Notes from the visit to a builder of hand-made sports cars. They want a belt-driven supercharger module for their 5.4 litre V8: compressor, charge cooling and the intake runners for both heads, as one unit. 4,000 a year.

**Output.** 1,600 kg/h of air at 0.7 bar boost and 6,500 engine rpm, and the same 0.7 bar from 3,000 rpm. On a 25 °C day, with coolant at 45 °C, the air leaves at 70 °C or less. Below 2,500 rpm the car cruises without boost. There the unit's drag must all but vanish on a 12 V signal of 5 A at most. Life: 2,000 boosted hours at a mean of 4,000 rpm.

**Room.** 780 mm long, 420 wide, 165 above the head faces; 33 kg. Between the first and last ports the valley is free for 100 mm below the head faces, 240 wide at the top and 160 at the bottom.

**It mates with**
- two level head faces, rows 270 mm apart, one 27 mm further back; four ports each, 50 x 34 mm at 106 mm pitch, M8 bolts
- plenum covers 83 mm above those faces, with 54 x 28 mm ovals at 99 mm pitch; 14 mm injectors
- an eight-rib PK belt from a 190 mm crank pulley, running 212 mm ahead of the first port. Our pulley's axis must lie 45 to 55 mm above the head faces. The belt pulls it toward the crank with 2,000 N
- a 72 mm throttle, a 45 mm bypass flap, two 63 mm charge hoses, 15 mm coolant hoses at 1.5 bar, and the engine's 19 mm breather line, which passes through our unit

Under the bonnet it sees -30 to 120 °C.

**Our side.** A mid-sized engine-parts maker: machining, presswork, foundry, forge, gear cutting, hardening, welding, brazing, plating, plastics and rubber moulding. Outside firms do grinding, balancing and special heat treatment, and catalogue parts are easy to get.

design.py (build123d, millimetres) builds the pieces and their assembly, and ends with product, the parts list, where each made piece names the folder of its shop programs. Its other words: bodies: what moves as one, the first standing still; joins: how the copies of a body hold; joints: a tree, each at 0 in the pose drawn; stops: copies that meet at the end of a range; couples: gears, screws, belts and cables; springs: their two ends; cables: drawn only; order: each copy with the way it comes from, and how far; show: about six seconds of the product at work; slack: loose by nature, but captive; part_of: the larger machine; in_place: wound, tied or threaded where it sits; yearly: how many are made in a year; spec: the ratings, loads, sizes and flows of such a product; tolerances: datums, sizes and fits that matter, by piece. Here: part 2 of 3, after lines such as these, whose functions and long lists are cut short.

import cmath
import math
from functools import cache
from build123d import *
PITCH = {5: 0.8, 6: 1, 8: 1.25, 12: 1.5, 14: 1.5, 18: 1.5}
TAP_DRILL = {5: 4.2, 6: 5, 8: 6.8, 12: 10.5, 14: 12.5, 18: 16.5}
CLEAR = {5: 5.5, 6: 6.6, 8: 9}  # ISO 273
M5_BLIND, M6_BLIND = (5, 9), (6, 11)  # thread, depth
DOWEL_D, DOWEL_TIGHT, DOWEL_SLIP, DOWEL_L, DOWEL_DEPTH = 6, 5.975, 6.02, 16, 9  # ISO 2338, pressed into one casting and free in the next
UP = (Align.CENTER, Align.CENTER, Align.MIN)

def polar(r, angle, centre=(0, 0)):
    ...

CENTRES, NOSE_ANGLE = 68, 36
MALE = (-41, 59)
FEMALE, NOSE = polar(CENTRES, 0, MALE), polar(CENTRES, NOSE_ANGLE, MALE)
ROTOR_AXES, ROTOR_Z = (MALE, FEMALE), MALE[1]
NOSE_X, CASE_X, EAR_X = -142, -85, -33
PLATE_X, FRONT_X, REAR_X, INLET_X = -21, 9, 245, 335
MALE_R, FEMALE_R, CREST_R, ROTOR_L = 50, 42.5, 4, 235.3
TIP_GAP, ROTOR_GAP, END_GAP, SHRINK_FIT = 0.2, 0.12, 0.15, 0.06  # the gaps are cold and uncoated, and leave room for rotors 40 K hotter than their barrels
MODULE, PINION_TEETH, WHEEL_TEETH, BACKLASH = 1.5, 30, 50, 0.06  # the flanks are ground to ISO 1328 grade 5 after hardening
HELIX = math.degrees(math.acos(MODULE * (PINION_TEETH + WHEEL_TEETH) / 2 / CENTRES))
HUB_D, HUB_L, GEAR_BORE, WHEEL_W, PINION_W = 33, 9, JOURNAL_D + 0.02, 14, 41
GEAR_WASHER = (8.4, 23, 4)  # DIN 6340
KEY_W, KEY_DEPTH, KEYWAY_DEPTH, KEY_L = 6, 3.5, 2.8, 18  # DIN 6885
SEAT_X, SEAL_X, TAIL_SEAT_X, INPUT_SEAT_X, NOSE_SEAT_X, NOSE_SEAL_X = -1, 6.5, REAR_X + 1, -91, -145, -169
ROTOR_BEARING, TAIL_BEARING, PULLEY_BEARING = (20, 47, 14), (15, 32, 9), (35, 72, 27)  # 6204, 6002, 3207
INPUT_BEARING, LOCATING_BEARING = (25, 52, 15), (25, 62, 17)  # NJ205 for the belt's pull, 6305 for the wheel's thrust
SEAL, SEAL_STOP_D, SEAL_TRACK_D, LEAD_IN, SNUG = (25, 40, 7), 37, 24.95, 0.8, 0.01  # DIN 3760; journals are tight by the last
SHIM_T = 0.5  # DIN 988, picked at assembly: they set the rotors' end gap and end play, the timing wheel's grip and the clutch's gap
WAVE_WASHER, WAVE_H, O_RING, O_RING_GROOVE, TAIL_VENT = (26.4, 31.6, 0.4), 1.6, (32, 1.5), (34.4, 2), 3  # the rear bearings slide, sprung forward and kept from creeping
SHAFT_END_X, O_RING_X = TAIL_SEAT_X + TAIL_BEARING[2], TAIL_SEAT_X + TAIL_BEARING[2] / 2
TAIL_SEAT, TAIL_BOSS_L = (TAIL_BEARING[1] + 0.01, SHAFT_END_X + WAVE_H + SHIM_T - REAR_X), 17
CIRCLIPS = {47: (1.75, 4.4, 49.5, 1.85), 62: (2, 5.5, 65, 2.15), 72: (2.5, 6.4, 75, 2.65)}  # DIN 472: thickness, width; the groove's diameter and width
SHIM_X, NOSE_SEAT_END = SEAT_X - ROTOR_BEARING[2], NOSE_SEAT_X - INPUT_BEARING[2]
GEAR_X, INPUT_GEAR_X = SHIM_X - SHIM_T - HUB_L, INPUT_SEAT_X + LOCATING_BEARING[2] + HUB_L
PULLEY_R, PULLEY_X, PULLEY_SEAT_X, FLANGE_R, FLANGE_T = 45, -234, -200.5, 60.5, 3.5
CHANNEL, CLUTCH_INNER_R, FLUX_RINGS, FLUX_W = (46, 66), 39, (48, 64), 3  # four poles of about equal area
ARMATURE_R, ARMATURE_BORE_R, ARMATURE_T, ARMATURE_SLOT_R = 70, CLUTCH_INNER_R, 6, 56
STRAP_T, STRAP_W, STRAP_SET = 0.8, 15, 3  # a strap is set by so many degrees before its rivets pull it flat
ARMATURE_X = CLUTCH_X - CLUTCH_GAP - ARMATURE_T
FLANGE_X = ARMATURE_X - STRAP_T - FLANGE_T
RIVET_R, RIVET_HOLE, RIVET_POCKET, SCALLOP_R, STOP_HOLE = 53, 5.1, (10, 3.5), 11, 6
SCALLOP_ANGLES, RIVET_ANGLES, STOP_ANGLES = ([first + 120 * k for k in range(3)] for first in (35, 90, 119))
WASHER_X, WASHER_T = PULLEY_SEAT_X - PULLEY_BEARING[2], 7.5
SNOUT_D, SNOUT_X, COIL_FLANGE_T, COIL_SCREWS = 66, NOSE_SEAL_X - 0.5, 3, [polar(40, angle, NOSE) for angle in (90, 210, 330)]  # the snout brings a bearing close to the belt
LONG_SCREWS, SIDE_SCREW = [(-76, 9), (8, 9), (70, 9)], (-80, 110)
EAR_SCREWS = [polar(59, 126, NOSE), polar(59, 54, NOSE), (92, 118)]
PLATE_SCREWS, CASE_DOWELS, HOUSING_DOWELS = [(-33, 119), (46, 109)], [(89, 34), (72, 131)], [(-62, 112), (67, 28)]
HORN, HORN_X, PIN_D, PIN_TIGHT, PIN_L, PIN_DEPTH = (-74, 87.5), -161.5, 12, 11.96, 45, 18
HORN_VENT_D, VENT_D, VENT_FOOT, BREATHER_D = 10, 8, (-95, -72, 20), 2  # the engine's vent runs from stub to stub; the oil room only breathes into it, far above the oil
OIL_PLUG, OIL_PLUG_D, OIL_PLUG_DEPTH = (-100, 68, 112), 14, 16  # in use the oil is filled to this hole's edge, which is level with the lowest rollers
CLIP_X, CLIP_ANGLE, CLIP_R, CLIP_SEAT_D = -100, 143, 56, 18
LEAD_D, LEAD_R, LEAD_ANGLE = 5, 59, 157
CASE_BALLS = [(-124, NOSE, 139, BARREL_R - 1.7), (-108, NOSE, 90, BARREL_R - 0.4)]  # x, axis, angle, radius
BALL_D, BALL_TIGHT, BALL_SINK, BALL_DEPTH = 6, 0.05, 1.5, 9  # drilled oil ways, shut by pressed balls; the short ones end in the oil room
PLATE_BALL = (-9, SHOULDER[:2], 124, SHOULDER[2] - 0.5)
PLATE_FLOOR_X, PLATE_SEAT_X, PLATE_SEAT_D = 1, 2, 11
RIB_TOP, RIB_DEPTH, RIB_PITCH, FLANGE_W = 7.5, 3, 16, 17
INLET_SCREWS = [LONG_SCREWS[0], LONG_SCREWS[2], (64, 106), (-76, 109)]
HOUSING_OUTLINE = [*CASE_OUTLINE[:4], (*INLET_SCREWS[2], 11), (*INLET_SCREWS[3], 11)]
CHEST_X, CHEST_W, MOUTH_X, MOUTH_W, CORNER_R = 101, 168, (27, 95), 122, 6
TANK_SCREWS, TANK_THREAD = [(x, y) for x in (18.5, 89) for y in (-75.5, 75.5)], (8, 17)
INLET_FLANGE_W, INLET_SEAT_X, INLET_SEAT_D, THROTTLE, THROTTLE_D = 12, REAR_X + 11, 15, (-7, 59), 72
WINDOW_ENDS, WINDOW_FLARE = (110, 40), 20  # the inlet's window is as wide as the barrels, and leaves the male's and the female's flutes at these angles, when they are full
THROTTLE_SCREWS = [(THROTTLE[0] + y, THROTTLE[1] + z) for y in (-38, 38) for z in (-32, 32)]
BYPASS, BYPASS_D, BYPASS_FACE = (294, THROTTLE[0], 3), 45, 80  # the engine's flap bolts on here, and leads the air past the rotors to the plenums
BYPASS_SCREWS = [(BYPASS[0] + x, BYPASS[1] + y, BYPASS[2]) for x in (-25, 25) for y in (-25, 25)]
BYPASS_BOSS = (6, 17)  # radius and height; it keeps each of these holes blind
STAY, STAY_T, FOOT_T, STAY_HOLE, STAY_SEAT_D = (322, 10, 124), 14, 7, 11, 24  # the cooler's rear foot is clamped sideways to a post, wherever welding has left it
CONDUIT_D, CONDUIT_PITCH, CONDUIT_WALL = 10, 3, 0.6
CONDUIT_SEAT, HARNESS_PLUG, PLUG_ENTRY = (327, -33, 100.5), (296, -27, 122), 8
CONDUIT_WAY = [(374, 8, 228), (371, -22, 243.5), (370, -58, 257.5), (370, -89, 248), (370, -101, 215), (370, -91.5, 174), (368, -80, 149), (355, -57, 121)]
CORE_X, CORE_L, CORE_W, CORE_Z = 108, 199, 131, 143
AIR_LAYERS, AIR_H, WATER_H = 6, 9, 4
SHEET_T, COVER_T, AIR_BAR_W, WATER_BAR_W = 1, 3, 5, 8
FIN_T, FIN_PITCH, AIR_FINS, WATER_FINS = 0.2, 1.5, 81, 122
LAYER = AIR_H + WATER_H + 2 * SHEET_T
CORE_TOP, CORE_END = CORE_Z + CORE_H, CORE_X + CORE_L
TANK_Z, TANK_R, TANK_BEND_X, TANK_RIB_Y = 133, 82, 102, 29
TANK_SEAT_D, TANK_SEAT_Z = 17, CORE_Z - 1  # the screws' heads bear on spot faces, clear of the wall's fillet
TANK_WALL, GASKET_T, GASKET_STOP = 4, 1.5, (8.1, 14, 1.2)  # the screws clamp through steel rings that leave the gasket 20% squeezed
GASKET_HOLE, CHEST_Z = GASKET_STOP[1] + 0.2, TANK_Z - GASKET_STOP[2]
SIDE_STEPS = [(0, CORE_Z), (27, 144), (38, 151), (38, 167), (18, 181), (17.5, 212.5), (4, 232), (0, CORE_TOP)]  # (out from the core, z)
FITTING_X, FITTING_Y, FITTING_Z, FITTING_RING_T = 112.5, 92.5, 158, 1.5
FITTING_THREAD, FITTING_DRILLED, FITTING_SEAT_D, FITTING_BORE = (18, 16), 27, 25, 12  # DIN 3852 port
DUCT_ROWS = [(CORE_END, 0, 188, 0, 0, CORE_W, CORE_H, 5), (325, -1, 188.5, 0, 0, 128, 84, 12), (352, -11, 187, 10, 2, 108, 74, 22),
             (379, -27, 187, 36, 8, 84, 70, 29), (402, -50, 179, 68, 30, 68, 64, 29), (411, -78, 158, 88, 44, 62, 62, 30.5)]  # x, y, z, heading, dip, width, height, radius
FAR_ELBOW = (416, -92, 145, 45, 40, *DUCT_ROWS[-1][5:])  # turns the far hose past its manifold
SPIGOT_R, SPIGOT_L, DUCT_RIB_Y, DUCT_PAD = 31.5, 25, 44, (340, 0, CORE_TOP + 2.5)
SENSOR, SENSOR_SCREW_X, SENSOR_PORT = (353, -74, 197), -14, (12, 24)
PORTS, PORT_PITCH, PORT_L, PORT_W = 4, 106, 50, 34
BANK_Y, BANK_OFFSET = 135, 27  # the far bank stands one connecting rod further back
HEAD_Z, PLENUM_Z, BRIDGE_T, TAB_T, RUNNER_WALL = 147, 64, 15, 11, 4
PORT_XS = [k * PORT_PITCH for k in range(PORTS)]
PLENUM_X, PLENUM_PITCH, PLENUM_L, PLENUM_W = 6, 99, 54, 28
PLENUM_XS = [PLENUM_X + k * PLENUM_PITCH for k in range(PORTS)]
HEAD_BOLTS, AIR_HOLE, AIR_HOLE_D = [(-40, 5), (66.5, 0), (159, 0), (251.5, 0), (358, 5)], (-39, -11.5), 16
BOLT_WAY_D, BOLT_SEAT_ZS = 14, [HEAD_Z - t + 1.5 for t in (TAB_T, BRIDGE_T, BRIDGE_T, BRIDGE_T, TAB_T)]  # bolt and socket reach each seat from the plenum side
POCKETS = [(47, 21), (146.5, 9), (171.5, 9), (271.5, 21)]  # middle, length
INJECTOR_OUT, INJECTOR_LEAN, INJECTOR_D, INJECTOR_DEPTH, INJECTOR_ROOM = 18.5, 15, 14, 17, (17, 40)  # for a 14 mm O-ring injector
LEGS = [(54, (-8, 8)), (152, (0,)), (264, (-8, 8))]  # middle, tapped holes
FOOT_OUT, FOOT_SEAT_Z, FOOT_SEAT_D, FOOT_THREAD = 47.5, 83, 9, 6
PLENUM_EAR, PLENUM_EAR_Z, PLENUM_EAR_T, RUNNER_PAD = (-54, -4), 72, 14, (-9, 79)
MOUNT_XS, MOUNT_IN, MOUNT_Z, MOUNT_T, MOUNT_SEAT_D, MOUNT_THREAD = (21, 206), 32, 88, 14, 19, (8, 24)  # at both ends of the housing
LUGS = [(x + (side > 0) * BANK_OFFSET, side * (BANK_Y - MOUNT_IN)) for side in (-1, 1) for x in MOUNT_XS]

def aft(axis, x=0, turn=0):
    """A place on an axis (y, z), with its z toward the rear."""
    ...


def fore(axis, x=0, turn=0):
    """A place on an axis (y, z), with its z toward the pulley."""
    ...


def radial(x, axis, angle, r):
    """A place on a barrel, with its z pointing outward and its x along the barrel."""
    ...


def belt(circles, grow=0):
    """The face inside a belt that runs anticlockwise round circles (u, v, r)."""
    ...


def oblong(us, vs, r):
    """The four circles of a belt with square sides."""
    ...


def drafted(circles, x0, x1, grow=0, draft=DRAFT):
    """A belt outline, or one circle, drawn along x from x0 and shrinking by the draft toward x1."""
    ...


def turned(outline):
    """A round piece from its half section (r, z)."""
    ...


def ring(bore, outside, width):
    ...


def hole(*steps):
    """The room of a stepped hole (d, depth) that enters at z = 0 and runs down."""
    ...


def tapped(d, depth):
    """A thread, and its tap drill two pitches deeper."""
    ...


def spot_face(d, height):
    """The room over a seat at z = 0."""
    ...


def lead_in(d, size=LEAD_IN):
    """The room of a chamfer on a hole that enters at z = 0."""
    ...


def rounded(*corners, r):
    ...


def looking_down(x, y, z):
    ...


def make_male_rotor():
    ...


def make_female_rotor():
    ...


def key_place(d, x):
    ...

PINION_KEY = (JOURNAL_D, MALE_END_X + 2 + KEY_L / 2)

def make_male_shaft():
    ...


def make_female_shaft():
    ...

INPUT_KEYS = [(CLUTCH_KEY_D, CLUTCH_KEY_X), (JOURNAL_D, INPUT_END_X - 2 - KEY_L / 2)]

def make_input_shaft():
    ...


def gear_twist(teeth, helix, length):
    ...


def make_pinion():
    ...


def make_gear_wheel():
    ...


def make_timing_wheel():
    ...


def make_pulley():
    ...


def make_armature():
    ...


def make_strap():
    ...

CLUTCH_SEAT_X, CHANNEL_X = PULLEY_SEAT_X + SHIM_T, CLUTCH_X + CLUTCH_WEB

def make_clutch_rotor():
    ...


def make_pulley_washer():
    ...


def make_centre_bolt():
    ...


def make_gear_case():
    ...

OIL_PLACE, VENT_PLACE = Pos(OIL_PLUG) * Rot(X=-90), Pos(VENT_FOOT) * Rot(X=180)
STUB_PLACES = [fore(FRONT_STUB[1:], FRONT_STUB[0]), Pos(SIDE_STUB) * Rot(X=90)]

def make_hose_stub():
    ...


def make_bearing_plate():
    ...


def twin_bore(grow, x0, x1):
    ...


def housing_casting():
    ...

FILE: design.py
def make_rotor_housing():
    with BuildPart() as housing:
        add(housing_casting())
        with BuildPart(mode=Mode.SUBTRACT):
            add(twin_bore(0, FRONT_X, REAR_X))
            add([fore(at, FRONT_X) * hole((8, FLANGE_W + 2)) for at in LONG_SCREWS] + [fore(at, FRONT_X) * tapped(*M6_BLIND) for at in PLATE_SCREWS])
            add([aft(at, REAR_X) * hole((8, FLANGE_W + 2)) for at in INLET_SCREWS])
            add([place * hole((DOWEL_TIGHT, DOWEL_DEPTH)) for at in HOUSING_DOWELS for place in (fore(at, FRONT_X), aft(at, REAR_X))])
            add([Pos(*at, CHEST_Z) * tapped(*TANK_THREAD) for at in TANK_SCREWS] + [Pos(*at, MOUNT_Z) * hole(MOUNT_THREAD, (TAP_DRILL[8], MOUNT_Z - ROTOR_Z)) for at in LUGS])
    return housing.part

def stay_lug(y0, y1, root_z):
    """The post on the inlet, or the foot under the duct."""
    return Solid.extrude(Plane.XZ.offset(-y0) * belt([(STAY[0], STAY[2], 10), (STAY[0], root_z, 11.5)]), (0, y1 - y0, 0))


STAY_PLACE = Pos(STAY) * Rot(X=-90)


@cache
def inlet_casting():
    face_x = REAR_X + INLET_FLANGE_W
    start = [(MALE[0] - 7, ROTOR_Z + 7, 43), (MALE[0] - 7, ROTOR_Z - 7, 43), (FEMALE[0] + 5, ROTOR_Z - 6, 39), (FEMALE[0] + 5, ROTOR_Z + 6, 39)]
    end = [(*THROTTLE_SCREWS[k], 10) for k in (1, 0, 2, 3)]
    section = lambda circles, x, grow: Plane.YZ.offset(x) * belt(circles, grow)
    with BuildPart() as inlet:
        add(drafted(HOUSING_OUTLINE, REAR_X, face_x))
        loft([section(start, face_x, 0), section(end, INLET_X, 0)], ruled=True)
        add(drafted(oblong((BYPASS_SCREWS[0][1], BYPASS_SCREWS[-1][1]), (BYPASS[2] + 4.5, 22), 7), face_x, BYPASS_SCREWS[-1][0] + 7))
        add(stay_lug(STAY[1] - 1, STAY[1] + STAY_T, 98))
        with BuildPart(mode=Mode.SUBTRACT):
            add(Pos(*BYPASS[:2], 0) * Solid.make_cylinder(BYPASS_D / 2, 30))
            loft([section(start, face_x - 2, -5), section(end, INLET_X - 16, -4.5)], ruled=True)
            add(aft(THROTTLE, INLET_X) * hole((THROTTLE_D, 17)))
            with BuildPart():  # the window: the flutes fill until they pass its upper edges
                add([drafted([(*at, r)], REAR_X, face_x, draft=WINDOW_FLARE) for at, r in ((MALE, MALE_R), (FEMALE, FEMALE_R))])
                with BuildSketch(Plane.YZ.offset(REAR_X)):
                    Polygon(MALE, FEMALE, polar(2 * FEMALE_R, WINDOW_ENDS[1], FEMALE), polar(2 * MALE_R, WINDOW_ENDS[0], MALE), align=None)
                    with Locations((0, ROTOR_Z)):
                        Rectangle(CENTRES - 10, 30)
                extrude(amount=INLET_FLANGE_W, mode=Mode.SUBTRACT)
            for at in ROTOR_AXES:
                add(drafted([(*at, 21)], REAR_X, REAR_X + TAIL_BOSS_L), mode=Mode.SUBTRACT)
            add([Pos(at) * Solid.make_cylinder(*BYPASS_BOSS) for at in BYPASS_SCREWS], mode=Mode.SUBTRACT)
    return inlet.part


def make_inlet():
    with BuildPart() as inlet:
        add(inlet_casting())
        with BuildPart(mode=Mode.SUBTRACT):
            add([fore(at, REAR_X) * hole(TAIL_SEAT, (TAIL_VENT, TAIL_BOSS_L + 1)) for at in ROTOR_AXES])
            add([aft(at, O_RING_X - O_RING_GROOVE[1] / 2) * spot_face(*O_RING_GROOVE) for at in ROTOR_AXES])
            add(Pos(BYPASS) * Solid.make_box(BYPASS_FACE, 2 * BYPASS_FACE, 5, Plane((-BYPASS_FACE / 2 + 6, -BYPASS_FACE, -5))))
            add([Pos(at) * Rot(X=180) * tapped(*M6_BLIND) for at in BYPASS_SCREWS])
            add([STAY_PLACE * Rot(X=180) * cut for cut in (spot_face(STAY_SEAT_D, 2), hole((8, STAY_T)))])
            add([aft(at, INLET_SEAT_X) * cut for at in INLET_SCREWS for cut in (spot_face(INLET_SEAT_D, 9), hole((CLEAR[8], INLET_FLANGE_W)))])
            add([fore(at, REAR_X) * hole((DOWEL_SLIP, DOWEL_DEPTH)) for at in HOUSING_DOWELS] + [aft(at, INLET_X) * tapped(*M6_BLIND) for at in THROTTLE_SCREWS])
            add([CONDUIT_PLACE * spot_face(CLIP_SEAT_D, 5), CONDUIT_PLACE * tapped(*M5_BLIND)])
    return inlet.part


# ---------------------------------------------------------------- charge cooler

def make_plate(thickness):
    return Part() + Solid.make_box(CORE_L, CORE_W, thickness)


def make_cover_plate():
    return make_plate(COVER_T)


def make_parting_sheet():
    return make_plate(SHEET_T)


def make_air_bar():
    return Box(CORE_L, AIR_BAR_W, AIR_H, align=Align.MIN)

def make_water_bar():
    return Box(WATER_BAR_W, CORE_W, WATER_H, align=Align.MIN)


def make_fin(count, height, length):
    with BuildPart() as fin:
        with BuildSketch(Plane.XZ):
            with Locations(*[(k * FIN_PITCH, 0) for k in range(count)]):
                Rectangle(FIN_T, height, align=(Align.CENTER, Align.MIN))
            with Locations(*[((k + 0.5) * FIN_PITCH, FIN_T / 2 if k % 2 else height - FIN_T / 2) for k in range(count - 1)]):
                Rectangle(FIN_PITCH, FIN_T)
        extrude(amount=-length)
    return fin.part


def make_air_fin():
    return make_fin(AIR_FINS, AIR_H, CORE_L)


def make_water_fin():
    return make_fin(WATER_FINS, WATER_H, CORE_W)


def quarter_drum(r, half_width, edge, bottom, bend_x=TANK_BEND_X):
    """The curved body of the front tank, drafted at the front and sides."""
    top, lean = CORE_TOP - TANK_R + r, (CORE_TOP - bottom) * math.tan(math.radians(0.7))
    with BuildPart() as drum:
        with BuildSketch(Plane.XZ) as side:
            Polygon((CORE_X, bottom), (CORE_X, top), (bend_x - r + lean, top), (bend_x - r - 0.5, bottom), align=None)
            fillet(side.vertices().sort_by(Axis.X)[1], r - 1)
        extrude(amount=CORE_W, both=True)
        with BuildSketch(Plane.YZ):
            Polygon((-half_width - lean, bottom), (half_width + lean, bottom), (half_width, CORE_TOP), (-half_width, CORE_TOP), align=None)
        extrude(amount=CORE_X, mode=Mode.INTERSECT)
        fillet([e for e in drum.edges() if abs(e.center().Y) > 1 and e.center().Z > bottom + 0.1 and e.center().X < CORE_X - 0.1], edge)
    return drum.part


def bead(start, end, r=3):
    # The lip that the weld is laid on is drawn with its bead
    return Solid.make_cone(r + 0.4, r - 0.4, math.dist(start, end), Plane(start, z_dir=Vector(end) - Vector(start)))


@cache
def front_tank_casting():
    w = CORE_W / 2
    with BuildPart() as tank:
        add(quarter_drum(TANK_R, w, 7, CORE_Z - 1))
        for y in (-TANK_RIB_Y, TANK_RIB_Y):
            add(Pos(0, y, -0.3) * quarter_drum(TANK_R, 2.6, 2.4, CORE_Z - 1, TANK_BEND_X - 9))
        with BuildSketch(Plane.XY.offset(TANK_Z)) as flange:
            with Locations((FRONT_X - 1, 0)):
                Rectangle(CORE_X - FRONT_X + 1, CHEST_W - 1, align=(Align.MIN, Align.CENTER))
            chamfer(flange.vertices().group_by(Axis.X)[0], 4)
        extrude(amount=CORE_Z - TANK_Z, taper=2)
        fillet([e for e in tank.edges(Select.NEW) if e.center().X < CORE_X - 1], 2)
        add(Solid.make_box(6, CORE_W, CORE_Z - TANK_Z, Plane((CORE_X - 6, -w, TANK_Z))))
        add([bead((CORE_X - 3.6, y, CORE_Z - 1), (CORE_X - 3.6, y * 0.98, CORE_TOP - 1)) for y in (-w, w)])
        add(Solid.make_cylinder(3, CORE_W - 2, Plane((CORE_X - 3.2, 1 - w, CORE_TOP - 1.5), z_dir=(0, 1, 0))))
        add(quarter_drum(TANK_R - TANK_WALL, w - TANK_WALL - 0.5, 3, CORE_Z + COVER_T), mode=Mode.SUBTRACT)
        with BuildSketch(Plane.XY.offset(TANK_Z)):
            add(tank_mouth())
        extrude(amount=CORE_Z + COVER_T - TANK_Z, mode=Mode.SUBTRACT)
    return tank.part


def tank_mouth():
    with BuildSketch() as mouth:
        with Locations((sum(MOUTH_X) / 2, 0)):
            RectangleRounded(MOUTH_X[1] - MOUTH_X[0], MOUTH_W, CORNER_R)
    return mouth.sketch


def make_front_tank():
    with BuildPart() as tank:
        add(front_tank_casting())
        add([Pos(*at, TANK_SEAT_Z) * cut for at in TANK_SCREWS for cut in (spot_face(TANK_SEAT_D, 4), hole((CLEAR[8], TANK_SEAT_Z - TANK_Z)))], mode=Mode.SUBTRACT)
    return tank.part


def gasket_outline():
    with BuildSketch() as outline:
        with Locations(((FRONT_X + CHEST_X) / 2, 0)):
            RectangleRounded(CHEST_X - FRONT_X, CHEST_W, CORNER_R)
        add(tank_mouth(), mode=Mode.SUBTRACT)
        with Locations(*TANK_SCREWS):
            Circle(GASKET_HOLE / 2, mode=Mode.SUBTRACT)
    return outline.sketch


def make_gasket():
    return extrude(gasket_outline(), amount=GASKET_T)


def side_tank_body(wall):
    with BuildPart() as body:
        with BuildSketch(Plane.YZ.offset(CORE_X)) as section:
            Polygon((-9, CORE_Z), *SIDE_STEPS, (-9, CORE_TOP), align=None)
            fillet([v for v in section.vertices() if v.X > 10], 5)
            if wall:
                offset(amount=-wall)
        extrude(amount=CORE_L)
        with BuildSketch():
            Polygon((CORE_X + 2 + wall, 0), (CORE_END - 2 - wall, 0), (CORE_END - 4 - wall, 45), (CORE_X + 4 + wall, 45), align=None)
        extrude(amount=CORE_TOP, mode=Mode.INTERSECT)
    return body.part


@cache
def side_tank_casting():
    """The far tank, with its rim at y = 0."""
    port = (FITTING_Y - CORE_W / 2, FITTING_Z)
    with BuildPart() as tank:
        add(side_tank_body(0))
        add(Solid.make_cylinder(3, CORE_L - 8, Plane((CORE_X + 4, 0, CORE_TOP - 1.8), x_dir=(0, 0, -1), z_dir=(1, 0, 0)), 180))  # the weld bead
        add(side_tank_body(TANK_WALL), mode=Mode.SUBTRACT)
        with BuildPart():  # the port's boss
            add(drafted([(*port, 13.4)], FITTING_X - 1.2, FITTING_X + 29, draft=0.8))
            for lean in (0.05, -0.5):
                split(bisect_by=Plane((FITTING_X + 24, port[0] + 9, FITTING_Z), z_dir=(-1, lean, 0)))
    return tank.part


def make_far_side_tank():
    port = fore((FITTING_Y - CORE_W / 2, FITTING_Z), FITTING_X)
    with BuildPart() as tank:
        add(side_tank_casting())
        add([port * spot_face(FITTING_SEAT_D, 4), port * hole(FITTING_THREAD, (TAP_DRILL[FITTING_THREAD[0]], FITTING_DRILLED))], mode=Mode.SUBTRACT)
    return tank.part


def make_near_side_tank():
    return mirror(make_far_side_tank(), Plane.XZ)


FITTING_AF, FITTING_HEX_H, TAIL_R, TAIL_Z = 24, 7, 7.5, 41
COLLAR_R, COLLAR_H = 11.5, 1.5  # DIN 3852 form A: it bears on the ring, and keeps the hexagon's corners off the tank
CAP_L, CLAMP_Z = 37, 27
FITTING_INNER = [(8, -13), (9, -12), (9, -4), (7.9, -4), (7.9, 0)]
FITTING_OUTER = [(TAIL_R, FITTING_HEX_H), (TAIL_R, TAIL_Z - 6), (TAIL_R + 0.6, TAIL_Z - 4.5), (TAIL_R + 0.6, TAIL_Z - 3), (TAIL_R - 0.5, TAIL_Z)]


def make_coolant_fitting():
    with BuildPart() as fitting:
        add(turned([(0, -13), *FITTING_INNER, (COLLAR_R, 0), (COLLAR_R, FITTING_HEX_H), *FITTING_OUTER, (0, TAIL_Z)]))
        with BuildSketch(Plane.XY.offset(COLLAR_H)):
            RegularPolygon(FITTING_AF / 2, 6, major_radius=False)
        extrude(amount=FITTING_HEX_H - COLLAR_H)
        Hole(FITTING_BORE / 2)
    return fitting.part


def duct_plane(row):
    x, y, z, heading, dip = row[:5]
    level, fall = polar(1, dip)
    return Plane((x, y, z), x_dir=(*polar(1, 90 - heading), 0), z_dir=(*polar(level, -heading), -fall))


def duct_loft(rows, wall):
    with BuildPart() as tube:
        for row in rows:
            with BuildSketch(duct_plane(row)):
                RectangleRounded(row[5] - 2 * wall, row[6] - 2 * wall, row[7] - wall)
        loft()
        split(bisect_by=Plane.XZ)
    return tube.part


def duct_branches(wall, spigot):
    """From the core's face to both spigots."""
    with BuildPart() as duct:
        add(duct_loft(DUCT_ROWS, wall))
        mirror(about=Plane.XZ)
        add(duct_plane(DUCT_ROWS[-1]) * spigot)
        add([part.mirror(Plane.XZ) for part in (duct_loft([DUCT_ROWS[-1], FAR_ELBOW], wall), duct_plane(FAR_ELBOW) * spigot)])
    return duct.part


SPIGOT_OUTSIDE = [(SPIGOT_R + r, z) for r, z in ((-1.5, -1), (1.3, 0.5), (0.5, 2.5), (1.3, 4), (1.3, 5), (0, 6), (0, SPIGOT_L - 5), (1.7, SPIGOT_L - 2), (0.8, SPIGOT_L))]


@cache
def duct_casting():
    with BuildPart() as duct:
        add(duct_branches(0, turned([(0, -1), *SPIGOT_OUTSIDE, (0, SPIGOT_L)])))
        for y in (-DUCT_RIB_Y, DUCT_RIB_Y):
            for x, z in ((CORE_END + 7, CORE_TOP - 4), (340, CORE_TOP - 5), (374, CORE_TOP - 15)):
                with BuildSketch(Plane.YZ.offset(x)):
                    with Locations((y, z)):
                        Ellipse(3.5, 7.5)
            loft()
        add(stay_lug(STAY[1] - FOOT_T, STAY[1] + 1, 150))
        with BuildSketch(looking_down(*DUCT_PAD)):
            RectangleRounded(40, 41, 5)
            with Locations((-22, 0)):
                RectangleRounded(14, 13, 3)
        extrude(amount=14, taper=-2)
        add(Solid.make_cylinder(3, CORE_W - 4, Plane((CORE_END + 3.2, 2 - CORE_W / 2, CORE_TOP - 1.5), z_dir=(0, 1, 0))))  # the weld bead
        with BuildSketch(Plane.XZ.offset(-SENSOR[1])):
            add(belt([(SENSOR[0], SENSOR[2], 13.5), (SENSOR[0] + SENSOR_SCREW_X, SENSOR[2], 7.5)]))
        extrude(amount=-24, taper=-2)
        add(Solid.make_cylinder(2.5, 30, Plane((CORE_END + 3, -CORE_W / 2 + 0.5, SENSOR[2] - 2), z_dir=(1, 0, 0))))
        add(duct_branches(TANK_WALL, Solid.make_cylinder(SPIGOT_R - 3, SPIGOT_L)), mode=Mode.SUBTRACT)
    return duct.part


SENSOR_PLACE = Pos(SENSOR) * Rot(X=90)


def make_rear_duct():
    with BuildPart() as duct:
        add(duct_casting())
        add([SENSOR_PLACE * hole(SENSOR_PORT), SENSOR_PLACE * Pos(X=SENSOR_SCREW_X) * tapped(*M5_BLIND)], mode=Mode.SUBTRACT)
        add([STAY_PLACE * spot_face(STAY_SEAT_D, 2), STAY_PLACE * hole((STAY_HOLE, FOOT_T))], mode=Mode.SUBTRACT)
    return duct.part


# ---------------------------------------------------------------- manifolds

def runner(k, wall):
    """From its oval on the plenum face to its port."""
    with BuildPart() as tube:
        for x, z, length, width in ((PLENUM_XS[k], PLENUM_Z, PLENUM_L, PLENUM_W), ((PLENUM_XS[k] + PORT_XS[k]) / 2, (PLENUM_Z + HEAD_Z) / 2, PLENUM_L, PLENUM_W + 2),
                                    (PORT_XS[k], HEAD_Z, PORT_L, PORT_W)):
            with BuildSketch(Plane.XY.offset(z)):
                with Locations((x, 0)):
                    SlotOverall(length + 2 * wall, width + 2 * wall)
        loft()
    return tube.part


def flange_plate(outline, face_z, thickness):
    """A plate that stands on a machined face; its back is drafted to both sides of the parting."""
    with BuildPart() as plate:
        extrude(Pos(Z=face_z) * outline, amount=abs(thickness), dir=(0, 0, thickness))
        with BuildSketch(Plane.YZ):
            Polygon((-40, face_z), (40, face_z), (40, face_z + 0.9 * thickness), (0, face_z + thickness), (-40, face_z + 0.9 * thickness), align=None)
        extrude(amount=400, both=True, mode=Mode.INTERSECT)
    return plate.part


def injector_place(x):
    """The injector goes in from beside the runner and sprays into the port."""
    return Pos(x, -INJECTOR_OUT, HEAD_Z) * Rot(X=-INJECTOR_LEAN)


def injector_seat(x):
    """The mouth of the seat, with its z toward the injector."""
    return injector_place(x) * Pos(Z=-INJECTOR_DEPTH) * Rot(X=180)


def make_leg(foot, backed):
    """Two gussets and a foot that carry the fuel rail and the plenum cover."""
    with BuildPart() as leg:
        extrude(rounded((-36, 9), (-foot - 1, -42), (-foot, -54), (foot, -54), (foot + 1, -42), (36, 9), r=3), amount=HEAD_Z, dir=(0, 0, 1))
        with BuildSketch(Plane.YZ) as side:
            Polygon((9, 134), (-11, 133), (-31, 117), (-44, 102), (-48, FOOT_SEAT_Z + 1), (-54, FOOT_SEAT_Z - 1), (-54, PLENUM_Z), (-39, PLENUM_Z), (-36, 74), (-20, 81), (9, 83), align=None)
            fillet([v for v in side.vertices() if -45 < v.X < -15 and v.Y > 70], 8)
        extrude(amount=40, both=True, mode=Mode.INTERSECT)
        with BuildSketch(Plane.XY.offset(88)):
            add(rounded((-33, 13), (3 - foot, -41), (foot - 3, -41), (33, 13), r=3))
        extrude(amount=50, mode=Mode.SUBTRACT)
        if backed:
            with BuildSketch(Plane.XZ.offset(-8)):
                with Locations((0, 111)):
                    Rectangle(68, 58)
            extrude(amount=-RUNNER_WALL, taper=5)
    return leg.part


def make_mount():
    """A buttress on a runner's inner side, which sits on a lug of the housing."""
    end, top = MOUNT_IN + 8.5, MOUNT_Z + MOUNT_T
    with BuildPart() as mount:
        extrude(rounded((-18, 0), (18, 0), (11, end), (-11, end), r=5), amount=HEAD_Z, dir=(0, 0, 1))
        with BuildSketch(Plane.YZ):
            Polygon((9, MOUNT_Z - 2), (end, MOUNT_Z - 1), (end, top + 1), (MOUNT_IN + 4, top + 1.5), (17, top + 34), (9, top + 35), align=None)
        extrude(amount=20, both=True, mode=Mode.INTERSECT)
        with BuildSketch(Plane.XZ.offset(-end)):
            with Locations((0, top + 21.05)):
                RectangleRounded(BOLT_WAY_D + 2, 40, 3)
        extrude(amount=end - 12, taper=2, mode=Mode.SUBTRACT)
    return mount.part


@cache
def manifold_casting():
    # The near manifold, about the centre line of its ports
    last = PORT_XS[-1]
    with BuildPart() as manifold:
        add([runner(k, RUNNER_WALL) for k in range(PORTS)])
        for xs, z, lip, oval in ((PORT_XS, HEAD_Z, -5, (PORT_L + 15, PORT_W + 15)), (PLENUM_XS, PLENUM_Z, 4, (PLENUM_L + 12, PLENUM_W + 12))):
            for level, taper in ((z, 0), (z + lip, 40)):
                with BuildSketch(Plane.XY.offset(level)):
                    with Locations(*[(x, 0) for x in xs]):
                        SlotOverall(*oval)
                extrude(amount=lip, taper=taper)
        add(flange_plate(rounded((0, -9.5), (last, -9.5), (last, 9.5), (0, 9.5), r=1), HEAD_Z, -BRIDGE_T))
        add(flange_plate(rounded((-52, 0), (-51, -20), (-41, -27), (-4, -27), (-4, 22), (-43, 16), (-51, 10), r=4), HEAD_Z, -TAB_T))
        add(flange_plate(rounded((last + 10, -20), (last + 46, -6), (last + 49, 0), (last + 47, 14), (last + 10, 20), r=4), HEAD_Z, -TAB_T))
        add(flange_plate(rounded((PLENUM_XS[0], -6), (PLENUM_XS[-1], -6), (PLENUM_XS[-1], 6), (PLENUM_XS[0], 6), r=1), PLENUM_Z, 9))
        add([flange_plate(Pos(*at) * Face(Wire.make_circle(11)), PLENUM_Z, 9) for at in HEAD_BOLTS[1:-1]])
        add([Pos(*PLENUM_EAR, PLENUM_EAR_Z) * Solid.make_cylinder(8.5, PLENUM_EAR_T), Solid.make_box(-PLENUM_EAR[0] - 10, 7, 9, Plane((PLENUM_EAR[0], -10, PLENUM_EAR_Z + 1)))])
        add(Solid.make_cone(5.5, 4.5, 5, Plane((RUNNER_PAD[0], -PLENUM_W / 2 - 0.5, RUNNER_PAD[1]), z_dir=(0, -1, 0))))
        add([Pos(X=x) * make_mount() for x in MOUNT_XS])
        for x, holes in LEGS:
            add(Pos(X=x) * make_leg(holes[-1] + 7, x != LEGS[-1][0]))
        for x in PORT_XS:
            add(flange_plate(Pos(x, -INJECTOR_OUT - 1.5) * Face(Wire.make_circle(13.5)), HEAD_Z, -18))
        with BuildPart(mode=Mode.SUBTRACT):  # the passages, less a wall round each injector's seat
            for k, x in enumerate(PORT_XS):
                add(runner(k, 0))
                add(injector_place(x) * turned([(0, -7), (7.5, -7), (12, -12), (12, -49), (0, -49)]), mode=Mode.SUBTRACT)
        for x, length in POCKETS:
            with BuildSketch(looking_down(x, 0, HEAD_Z)):
                RectangleRounded(length, 11.5, 2)
            extrude(amount=10, taper=3, mode=Mode.SUBTRACT)
    return manifold.part


FOOT_HOLES = [(x + dx, -FOOT_OUT) for x, holes in LEGS for dx in holes]


@cache
def make_near_manifold():
    with BuildPart() as manifold:
        add(manifold_casting())
        with BuildPart(mode=Mode.SUBTRACT):
            add([Pos(*at, HEAD_Z) * hole((CLEAR[8], BRIDGE_T + 1)) for at in HEAD_BOLTS] + [Pos(*AIR_HOLE, HEAD_Z) * hole((AIR_HOLE_D, TAB_T + 1))])
            add([Pos(*at, z) * hole((BOLT_WAY_D, z - PLENUM_Z)) for at, z in zip(HEAD_BOLTS, BOLT_SEAT_ZS)])
            add([injector_seat(x) * cut for x in PORT_XS for cut in (spot_face(*INJECTOR_ROOM), lead_in(INJECTOR_D), hole((INJECTOR_D, INJECTOR_DEPTH + 4)))])
            add([Pos(*at, FOOT_SEAT_Z) * spot_face(FOOT_SEAT_D, 21) for at in FOOT_HOLES])  # the tool flutes the gussets
            add([Pos(*at, FOOT_SEAT_Z) * hole((FOOT_THREAD, FOOT_SEAT_Z - PLENUM_Z)) for at in FOOT_HOLES] + [Pos(*PLENUM_EAR, PLENUM_EAR_Z) * spot_face(FOOT_THREAD, PLENUM_EAR_T)])
            add([Pos(x, MOUNT_IN, MOUNT_Z + MOUNT_T) * cut for x in MOUNT_XS for cut in (spot_face(BOLT_WAY_D, 5), hole((CLEAR[8], MOUNT_T), (MOUNT_SEAT_D, MOUNT_T + 3)))])
    return manifold.part


def make_far_manifold():
    return mirror(make_near_manifold(), Plane.XZ)


# ---------------------------------------------------------------- bought parts

def make_inner_ring(bore, outside, width, groove=0):
    r, mid = (bore + 0.32 * (outside - bore)) / 2, width / 2
    return turned([(bore / 2, 0), (r, 0), *[(r, mid - 2 * groove), (r - groove, mid), (r, mid + 2 * groove)] * bool(groove), (r, width), (bore / 2, width)])


def make_outer_ring(bore, outside, width, groove=0):
    """With its balls or rollers, which may run in a groove of the inner ring."""
    inner, race, r, mid = (bore + 0.32 * (outside - bore)) / 2 + 0.05, outside / 2 - 0.13 * (outside - bore), outside / 2, width / 2
    balls = [(inner, mid + 2 * groove), (inner - groove, mid), (inner, mid - 2 * groove)] * bool(groove)
    return turned([(inner, 0.8), (race, 0.8), (race, 0), (r, 0), (r, width), (race, width), (race, width - 0.8), (inner, width - 0.8), *balls])


def make_lip_seal():
    r, outside, w = SEAL[0] / 2, SEAL[1] / 2, SEAL[2]
    return turned([(r + 1.5, 0), (outside, 0), (outside, w), (outside - 2, w), (outside - 2, 2), (r + 2.5, 2), (r + 2.5, w - 0.4), (r + 1.6, w - 0.4), (r, w - 2), (r + 1.5, 2)])


def make_rotor_seal():
    """One lip faces the oil, and one the charge air."""
    r, outside, w = SEAL[0] / 2, SEAL[1] / 2, SEAL[2]
    half = [(outside, 0), (r + 3.5, 0), (r + 3.5, 2.5), (r + 1.5, 2.4), (r + 0.7, 1.2), (r, 1.2), (r, 1.8), (r + 1, 3.1), (r + 3, 3.3)]
    return turned([*half, *[(x, w - z) for x, z in half[::-1]]])


def make_wave_washer():
    bore, outside, t = WAVE_WASHER
    wave = lambda d: Edge.make_spline([(*polar(d / 2, a), (WAVE_H - t) / 2 * (1 + math.cos(math.radians(3 * a)))) for a in range(0, 360, 10)], periodic=True)
    with BuildPart() as washer:
        extrude(Face.make_surface_from_curves(wave(bore), wave(outside)), amount=t, dir=(0, 0, 1))
    return washer.part


def make_circlip(bore):
    t, width, groove, _ = CIRCLIPS[bore]
    with BuildPart() as clip:
        add(ring(groove - 2 * width, groove, t))
        Box(groove, width + 3, 2 * t, align=(Align.MIN, Align.CENTER, Align.CENTER), mode=Mode.SUBTRACT)
    return clip.part


def make_key():
    with BuildPart() as key:
        with BuildSketch():
            SlotOverall(KEY_L, KEY_W)
        extrude(amount=KEY_W)
    return key.part


def make_screw(d, length, head=None, socket=None, lobed=False):
    """Socket cap screw, or one with another head (d, height, edge radius)."""
    (across, h, edge), socket = head or ({5: 8.5, 6: 10, 8: 13}[d], d, 0.7), socket or {5: 4, 6: 5, 8: 6}[d]
    with BuildPart() as screw:
        add(turned([(0, -length), (d / 2 - 0.6, -length), (d / 2, 0.6 - length), (d / 2, 0), (across / 2, 0), (across / 2, h), (0, h)]))
        fillet(screw.edges().group_by(Axis.Z)[-1], edge)
        with BuildSketch(Plane.XY.offset(h)):
            if lobed:
                Circle(socket / 2)
                with PolarLocations(0.53 * socket, 6):
                    Circle(0.17 * socket, mode=Mode.SUBTRACT)
            else:
                RegularPolygon(socket / 2, 6, major_radius=False)
        extrude(amount=-0.55 * h, mode=Mode.SUBTRACT)
    return screw.part


def make_dowel(d, length):
    return turned([(0, 0), (0.4 * d, 0), (d / 2, d / 10), (d / 2, length - d / 10), (0.4 * d, length), (0, length)])


def make_rivet(grip):
    head = [(4.4, 0), (3.9, 1.4), (2.4, 2.6), (0, 3)]
    return turned([*[(r, -grip - z) for r, z in head[::-1]], (2.5, -grip), (2.5, 0), *head])

def make_rubber_stop():
    pad = FLANGE_T + STRAP_T + 0.05  # the straps' set draws the armature so far into it
    return turned([(0, -3.5), (3.5, -3.5), (5, 0), (STOP_HOLE / 2, 0), (STOP_HOLE / 2, FLANGE_T), (4, FLANGE_T), (3.6, pad), (0, pad)])


def make_field_coil():
    inner, outer, depth = CHANNEL[0] + 0.5, CHANNEL[1] - 0.5, NOSE_X - CHANNEL_X - 1.5
    with BuildPart() as coil:
        add(turned([(SNOUT_D / 2 + 0.05, 0), (outer, 0), (outer, depth), (inner, depth), (inner, COIL_FLANGE_T), (SNOUT_D / 2 + 0.05, COIL_FLANGE_T)]))
        with Locations(*[(y - NOSE[0], NOSE[1] - z) for y, z in COIL_SCREWS]):
            Hole(CLEAR[5] / 2)
    return coil.part


def clip_eye(d):
    return d / 2 + 9, d / 2 + (2.5 if d > 8 else -2.5)


def make_cable_clip(d):
    out, up = clip_eye(d)
    with BuildPart() as clip:
        Box(12.5, 12.5, 1, align=UP)
        with BuildSketch(Plane.YZ):
            Polygon((0, 0), (6.5, 0), (out, up - 0.5), (out, up + 0.5), (6.2, 1), (0, 1), align=None)
            with Locations((out, up)):
                Circle(d / 2 + 1)
                Circle(d / 2, mode=Mode.SUBTRACT)
        extrude(amount=2.5 if d > 8 else 4, both=True)
        Hole(CLEAR[5] / 2)
    return clip.part


def make_conduit():
    out, up = clip_eye(CONDUIT_D)
    eye = Vector(CONDUIT_SEAT) + (0, -out, up)
    with BuildLine() as route:
        bend = Spline(*CONDUIT_WAY, eye + (4, 0, 0), tangents=[(-0.1, -1, 0.5), (-1, 0, 0)])
        held = Line(bend @ 1, eye - (6, 0, 0))
        turn = Spline(held @ 1, HARNESS_PLUG, tangents=[(-1, 0, 0), (0, 1, 0)])
        Line(turn @ 1, turn @ 1 + (0, PLUG_ENTRY, 0))
    path = route.wire()
    count = 2 * round(path.length / CONDUIT_PITCH)
    planes = [Plane(path @ t, x_dir=(path % t).cross(Vector(1, 0, -1)), z_dir=path % t) for t in (k / count for k in range(count + 1))]
    corrugated = lambda r: Solid.make_loft([Wire.make_circle(r - k % 2 * 0.8, plane) for k, plane in enumerate(planes)], ruled=True)
    return Part() + corrugated(CONDUIT_D / 2) - corrugated(CONDUIT_D / 2 - CONDUIT_WALL)


def make_plug(poles, conduit=0):
    with BuildPart() as plug:
        Box(14, 15, 44, align=UP)
        with Locations((0, 0, 44)):
            Box(15.5, 16, 28, align=UP)
        fillet(plug.edges().filter_by(Axis.Z), 1)
        with Locations((9, 0, 4)):
            Box(5, 9, 22, align=UP)
        with Locations((0, 0, 54)):
            Box(12.5, 13, 18, align=UP, mode=Mode.SUBTRACT)
            with GridLocations(0, 10 / poles, 1, poles):
                Box(2.8, 0.8, 9, align=UP)
        if conduit:
            Cylinder(conduit / 2, PLUG_ENTRY + 1, align=UP, mode=Mode.SUBTRACT)
    return plug.part


def make_sensor():
    with BuildPart() as sensor:
        with BuildSketch():
            add(belt([(0, 0, 13), (SENSOR_SCREW_X, 0, 7)]))
            with Locations((SENSOR_SCREW_X, 0)):
                Circle(CLEAR[5] / 2, mode=Mode.SUBTRACT)
        extrude(amount=8)
        with BuildSketch(Plane.XY.offset(8)):
            RectangleRounded(18, 25, 3)
        extrude(amount=10)
        with Locations((0, 0, 18)):
            Cylinder(9, 6, align=UP)
        fillet(sensor.edges().group_by(Axis.Z)[-1], 2)
        with Locations((0, -22, 12)):
            Box(16, 22, 20)
        with Locations((0, -36, 9)):
            Box(13, 8, 12)
        with Locations((-10.5, -30, 4)):
            Box(5, 9, 4)  # the plug's latch
        with Locations((0, 0, -14)):
            Cylinder(SENSOR_PORT[0] / 2 - 0.05, 14, align=UP)
    return sensor.part


def make_cap():
    bore, step = TAIL_R - 0.2, CLAMP_Z + 3 - FITTING_HEX_H
    return turned([(bore, 0), (9.6, 0), (9.6, step), (9, step), (9, CAP_L - 1), (8.2, CAP_L), (0, CAP_L), (0, CAP_L - 2), (bore, CAP_L - 2)])


def make_cap_clamp():
    with BuildPart() as clamp:
        add(ring(18.8, 20.6, 3))
        with Locations(Rot(Z=-60) * Pos(X=11.2)):
            Box(2.6, 5, 3, align=UP)  # the crimped ear
    return clamp.part


# ---------------------------------------------------------------- assembly

INPUT_TURN = NOSE_ANGLE + 180 / WHEEL_TEETH + (NOSE_ANGLE - gear_twist(PINION_TEETH, HELIX, GEAR_X - INPUT_GEAR_X)) * PINION_TEETH / WHEEL_TEETH
PLUG_PLACE = Plane((-110, -55, 141), x_dir=(1, 0, 0), z_dir=(0, *polar(1, 200))).location
HARNESS_PLACE = Plane(HARNESS_PLUG, x_dir=(1, 0, 0), z_dir=(0, 1, 0)).location
CLIP_PLACE, CONDUIT_PLACE = radial(CLIP_X, NOSE, CLIP_ANGLE, CLIP_R), Pos(CONDUIT_SEAT) * Rot(Z=180)
FITTING_PLACES = [fore((side * FITTING_Y, FITTING_Z), FITTING_X) for side in (-1, 1)]
AIR_ZS = [CORE_Z + COVER_T + k * LAYER for k in range(AIR_LAYERS)]
GEAR_ENDS = [aft(NOSE, INPUT_GEAR_X + WHEEL_W), fore(MALE, GEAR_X - PINION_W), fore(FEMALE, GEAR_X - WHEEL_W)]

if __name__ == "__main__":
    shaft, key, dowel, shim = aft(NOSE, 0, INPUT_TURN), make_key(), make_dowel(DOWEL_D, DOWEL_L), ring(20.1, 28, SHIM_T)
    sheet, cover, air_fin, water_fin, air_bar, water_bar = make_parting_sheet(), make_cover_plate(), make_air_fin(), make_water_fin(), make_air_bar(), make_water_bar()
    at_rivet = lambda angle, x: aft(polar(RIVET_R, angle, NOSE), x)
    assembly = Compound(children=[
        Location() * make_rotor_housing(),  # Rotor housing-1
        Location() * make_bearing_plate(),  # Bearing plate-1
        Location() * make_gear_case(),  # Gear case-1
        Location() * make_inlet(),  # Inlet-1
        aft(MALE, FRONT_X + END_GAP) * make_male_rotor(),  # Male rotor-1
        aft(FEMALE, FRONT_X + END_GAP, 180) * make_female_rotor(),  # Female rotor-1
        aft(MALE) * make_male_shaft(),  # Male shaft-1
        aft(FEMALE) * make_female_shaft(),  # Female shaft-1
        shaft * make_input_shaft(),  # Input shaft-1
        fore(MALE, GEAR_X) * make_pinion(),  # Pinion-1
        aft(NOSE, INPUT_GEAR_X, INPUT_TURN) * make_gear_wheel(),  # Gear wheel-1
        fore(FEMALE, GEAR_X, 180 / WHEEL_TEETH) * make_timing_wheel(),  # Timing wheel-1
        shaft * key_place(*INPUT_KEYS[1]) * key,  # Gear key-1
        aft(MALE) * key_place(*PINION_KEY) * key,  # Gear key-2
        *[place * ring(*GEAR_WASHER) for place in GEAR_ENDS],  # Gear washer
        *[place * Pos(Z=GEAR_WASHER[2]) * make_screw(8, 20, (13, 5, 0.7), 5) for place in GEAR_ENDS],  # Gear screw with thread lock
        *[fore(at, SEAT_X) * make_inner_ring(*ROTOR_BEARING) for at in ROTOR_AXES],  # Rotor bearing inner
        *[fore(at, SEAT_X) * make_outer_ring(*ROTOR_BEARING) for at in ROTOR_AXES],  # Rotor bearing outer
        *[aft(at, SEAT_X) * shim for at in ROTOR_AXES],  # End shim
        *[fore(at, SHIM_X) * shim for at in ROTOR_AXES],  # Timing shim
        *[fore(at, SHIM_X) * ring(37.1, 46.9, SHIM_T) for at in ROTOR_AXES],  # Circlip shim
        *[fore(at, SHIM_X - SHIM_T) * make_circlip(47) for at in ROTOR_AXES],  # Rotor circlip
        *[aft(at, TAIL_SEAT_X) * make_inner_ring(*TAIL_BEARING, 1) for at in ROTOR_AXES],  # Rear bearing inner
        *[aft(at, TAIL_SEAT_X) * make_outer_ring(*TAIL_BEARING, 1) for at in ROTOR_AXES],  # Rear bearing outer
        *[aft(at, SHAFT_END_X) * make_wave_washer() for at in ROTOR_AXES],  # Wave washer
        *[aft(at, SHAFT_END_X + WAVE_H) * ring(22.1, 31.9, SHIM_T) for at in ROTOR_AXES],  # Spring shim
        *[aft(at, O_RING_X) * Torus(sum(O_RING) / 2, O_RING[1] / 2) for at in ROTOR_AXES],  # Bearing O-ring
        *[fore(at, SEAL_X) * make_rotor_seal() for at in ROTOR_AXES],  # Rotor seal
        aft(NOSE, NOSE_SEAL_X) * make_lip_seal(),  # Lip seal-1
        fore(NOSE, NOSE_SEAT_X) * make_inner_ring(*INPUT_BEARING),  # Input bearing inner-1
        fore(NOSE, NOSE_SEAT_X) * make_outer_ring(*INPUT_BEARING),  # Input bearing outer-1
        aft(NOSE, INPUT_SEAT_X) * make_inner_ring(*LOCATING_BEARING),  # Locating bearing inner-1
        aft(NOSE, INPUT_SEAT_X) * make_outer_ring(*LOCATING_BEARING),  # Locating bearing outer-1
        aft(NOSE, INPUT_SEAT_X + LOCATING_BEARING[2]) * make_circlip(62),  # Input circlip-1
        fore(NOSE, NOSE_X) * make_field_coil(),  # Field coil-1
        *[fore(at, NOSE_X - COIL_FLANGE_T) * make_screw(5, 10) for at in COIL_SCREWS],  # Coil screw with thread lock
        shaft * key_place(*INPUT_KEYS[0]) * key,  # Clutch key-1
        shaft * make_clutch_rotor(),  # Clutch rotor-1
        fore(NOSE, CLUTCH_SEAT_X) * ring(35.1, 45, SHIM_T),  # Gap shim-1
        fore(NOSE, PULLEY_SEAT_X) * make_inner_ring(*PULLEY_BEARING),  # Pulley bearing inner-1
        fore(NOSE, PULLEY_SEAT_X) * make_outer_ring(*PULLEY_BEARING),  # Pulley bearing outer-1
        fore(NOSE, WASHER_X) * make_circlip(72),  # Pulley circlip-1
        aft(NOSE) * make_pulley(),  # Pulley-1
        aft(NOSE, ARMATURE_X) * make_armature(),  # Armature-1
        *[aft(NOSE, ARMATURE_X - STRAP_T, (a + b) / 2 - 90) * Pos(Y=polar(RIVET_R, (b - a) / 2)[0]) * make_strap() for a, b in zip(SCALLOP_ANGLES, RIVET_ANGLES)],  # Strap
        *[at_rivet(angle, ARMATURE_X) * make_rivet(FLANGE_T + STRAP_T) for angle in RIVET_ANGLES],  # Pulley rivet
        *[at_rivet(angle, ARMATURE_X + ARMATURE_T - RIVET_POCKET[1]) * make_rivet(ARMATURE_T - RIVET_POCKET[1] + STRAP_T) for angle in SCALLOP_ANGLES],  # Armature rivet
        *[at_rivet(angle, FLANGE_X) * make_rubber_stop() for angle in STOP_ANGLES],  # Rubber stop
        fore(NOSE, WASHER_X) * make_pulley_washer(),  # Pulley washer-1
        fore(NOSE, WASHER_X - WASHER_T, 10) * make_centre_bolt(),  # Centre bolt-1
        *[fore(at, CASE_X) * make_screw(8, 110) for at in LONG_SCREWS],  # Long screw
        fore(SIDE_SCREW, CASE_X) * make_screw(8, 80),  # Side screw-1
        *[fore(at, EAR_X) * make_screw(8, 25) for at in EAR_SCREWS],  # Case screw
        *[aft(at, INLET_SEAT_X) * make_screw(8, 25) for at in INLET_SCREWS],  # Inlet screw
        *[Pos(*at, MOUNT_Z + MOUNT_T) * make_screw(8, 35) for at in LUGS],  # Manifold screw
        *[fore(at, PLATE_SEAT_X) * make_screw(6, 16) for at in PLATE_SCREWS],  # Plate screw with thread lock
        *[aft(at, x - DOWEL_L / 2) * dowel for x, places in ((PLATE_X, CASE_DOWELS), (FRONT_X, HOUSING_DOWELS), (REAR_X, HOUSING_DOWELS)) for at in places],  # Dowel
        fore(HORN, HORN_X + PIN_DEPTH) * make_dowel(PIN_D, PIN_L),  # Locating pin-1
        *[place * make_hose_stub() for place in STUB_PLACES],  # Hose stub
        *[radial(*ball) * Pos(Z=-BALL_D / 2) * Sphere(BALL_D / 2) for ball in (*CASE_BALLS, PLATE_BALL)],  # Ball plug
        VENT_PLACE * Pos(Z=-VENT_D / 2) * Sphere(VENT_D / 2),  # Vent plug-1
        OIL_PLACE * ring(14.2, 18, 1.5),  # Plug ring-1
        OIL_PLACE * Pos(Z=1.5) * make_screw(OIL_PLUG_D, 12, (19, 3, 1.5), 6),  # Oil plug-1
        CLIP_PLACE * make_cable_clip(LEAD_D),  # Cable clip-1
        CONDUIT_PLACE * make_cable_clip(CONDUIT_D),  # Conduit clip-1
        Location() * make_conduit(),  # Conduit-1
        *[place * Pos(Z=1) * make_screw(5, 8) for place in (CLIP_PLACE, CONDUIT_PLACE)],  # Clip screw with thread lock
        PLUG_PLACE * make_plug(2),  # Clutch plug-1
        HARNESS_PLACE * make_plug(3, CONDUIT_D),  # Harness plug-1
        Pos(Z=TANK_Z - GASKET_T) * make_gasket(),  # Gasket-1
        *[Pos(*at, CHEST_Z) * ring(*GASKET_STOP) for at in TANK_SCREWS],  # Gasket stop
        Location() * make_front_tank(),  # Front tank-1
        *[Pos(*at, TANK_SEAT_Z) * make_screw(8, 25, (16, 6, 3), 7.95, lobed=True) for at in TANK_SCREWS],  # Tank screw
        *[Pos(CORE_X, -CORE_W / 2, z) * cover for z in (CORE_Z, CORE_TOP - COVER_T)],  # Cover plate
        *[Pos(CORE_X, -CORE_W / 2, z + AIR_H + dz) * sheet for z in AIR_ZS[:-1] for dz in (0, SHEET_T + WATER_H)],  # Parting sheet
        *[Pos(CORE_X, (AIR_FINS - 1) * FIN_PITCH / 2, z) * Rot(Z=-90) * air_fin for z in AIR_ZS],  # Air fin
        *[Pos(CORE_X + (CORE_L - (WATER_FINS - 1) * FIN_PITCH) / 2, -CORE_W / 2, z + AIR_H + SHEET_T) * water_fin for z in AIR_ZS[:-1]],  # Water fin
        *[Pos(CORE_X, y, z) * air_bar for z in AIR_ZS for y in (-CORE_W / 2, CORE_W / 2 - AIR_BAR_W)],  # Air bar
        *[Pos(x, -CORE_W / 2, z + AIR_H + SHEET_T) * water_bar for z in AIR_ZS[:-1] for x in (CORE_X, CORE_END - WATER_BAR_W)],  # Water bar
        Pos(Y=-CORE_W / 2) * make_near_side_tank(),  # Near side tank-1
        Pos(Y=CORE_W / 2) * make_far_side_tank(),  # Far side tank-1
        *[place * ring(18.2, 24, FITTING_RING_T) for place in FITTING_PLACES],  # Fitting ring
        *[place * Pos(Z=FITTING_RING_T) * make_coolant_fitting() for place in FITTING_PLACES],  # Coolant fitting
        *[place * Pos(Z=FITTING_RING_T + FITTING_HEX_H) * make_cap() for place in FITTING_PLACES],  # Cap
        *[place * Pos(Z=FITTING_RING_T + CLAMP_Z) * make_cap_clamp() for place in FITTING_PLACES],  # Cap clamp
        Location() * make_rear_duct(),  # Rear duct-1
        STAY_PLACE * Rot(X=180) * Pos(Z=FOOT_T) * ring(*GEAR_WASHER),  # Stay washer-1
        STAY_PLACE * Rot(X=180) * Pos(Z=FOOT_T + GEAR_WASHER[2]) * make_screw(8, 25),  # Stay screw with thread lock-1
        SENSOR_PLACE * make_sensor(),  # Pressure sensor-1
        SENSOR_PLACE * Pos(SENSOR_SCREW_X, 0, 8) * make_screw(5, 16),  # Sensor screw with thread lock-1
        Pos(Y=-BANK_Y) * make_near_manifold(),  # Near manifold-1
        Pos(BANK_OFFSET, BANK_Y) * make_far_manifold(),  # Far manifold-1
    ])


def each(name, count, first=1):
    return [f"{name}-{k}" for k in range(first, first + count)]


def made(names, material, finish, **more):
    return {name: {"folder": name.lower().replace(" ", "_"), "material": material, "finish": finish, **more} for name in names.split(", ")}


def thread(male, d, start, end):
    return [{"male": male, "d": d, "pitch": PITCH[d], "from": list(start), "to": list(end)}]

def port_thread(side):
    return thread(False, FITTING_THREAD[0], *[(FITTING_X + depth, side * (FITTING_Y - CORE_W / 2), FITTING_Z) for depth in (0, FITTING_THREAD[1])])

def bought(names, what, finish, material=None, **more):
    return {name: {"bought": what, "finish": finish, **({"material": material} if material else {}), **more} for name in names.split(", ")}


def pairs(how, first, second):
    return [[a, b, how] for a, b in zip(first * len(second) if len(first) == 1 else first, second)]


def put(copies, way=None, travel=40):
    return {"put": [copies] if isinstance(copies, str) else copies, **({"from": way, "travel": travel} if way else {})}


def group(name, *steps):
    return {"group": name, "steps": list(steps)}


def point(place, *local):
    return list((place * Pos(*local)).position)


def way(place):
    return list(Plane(place).z_dir)
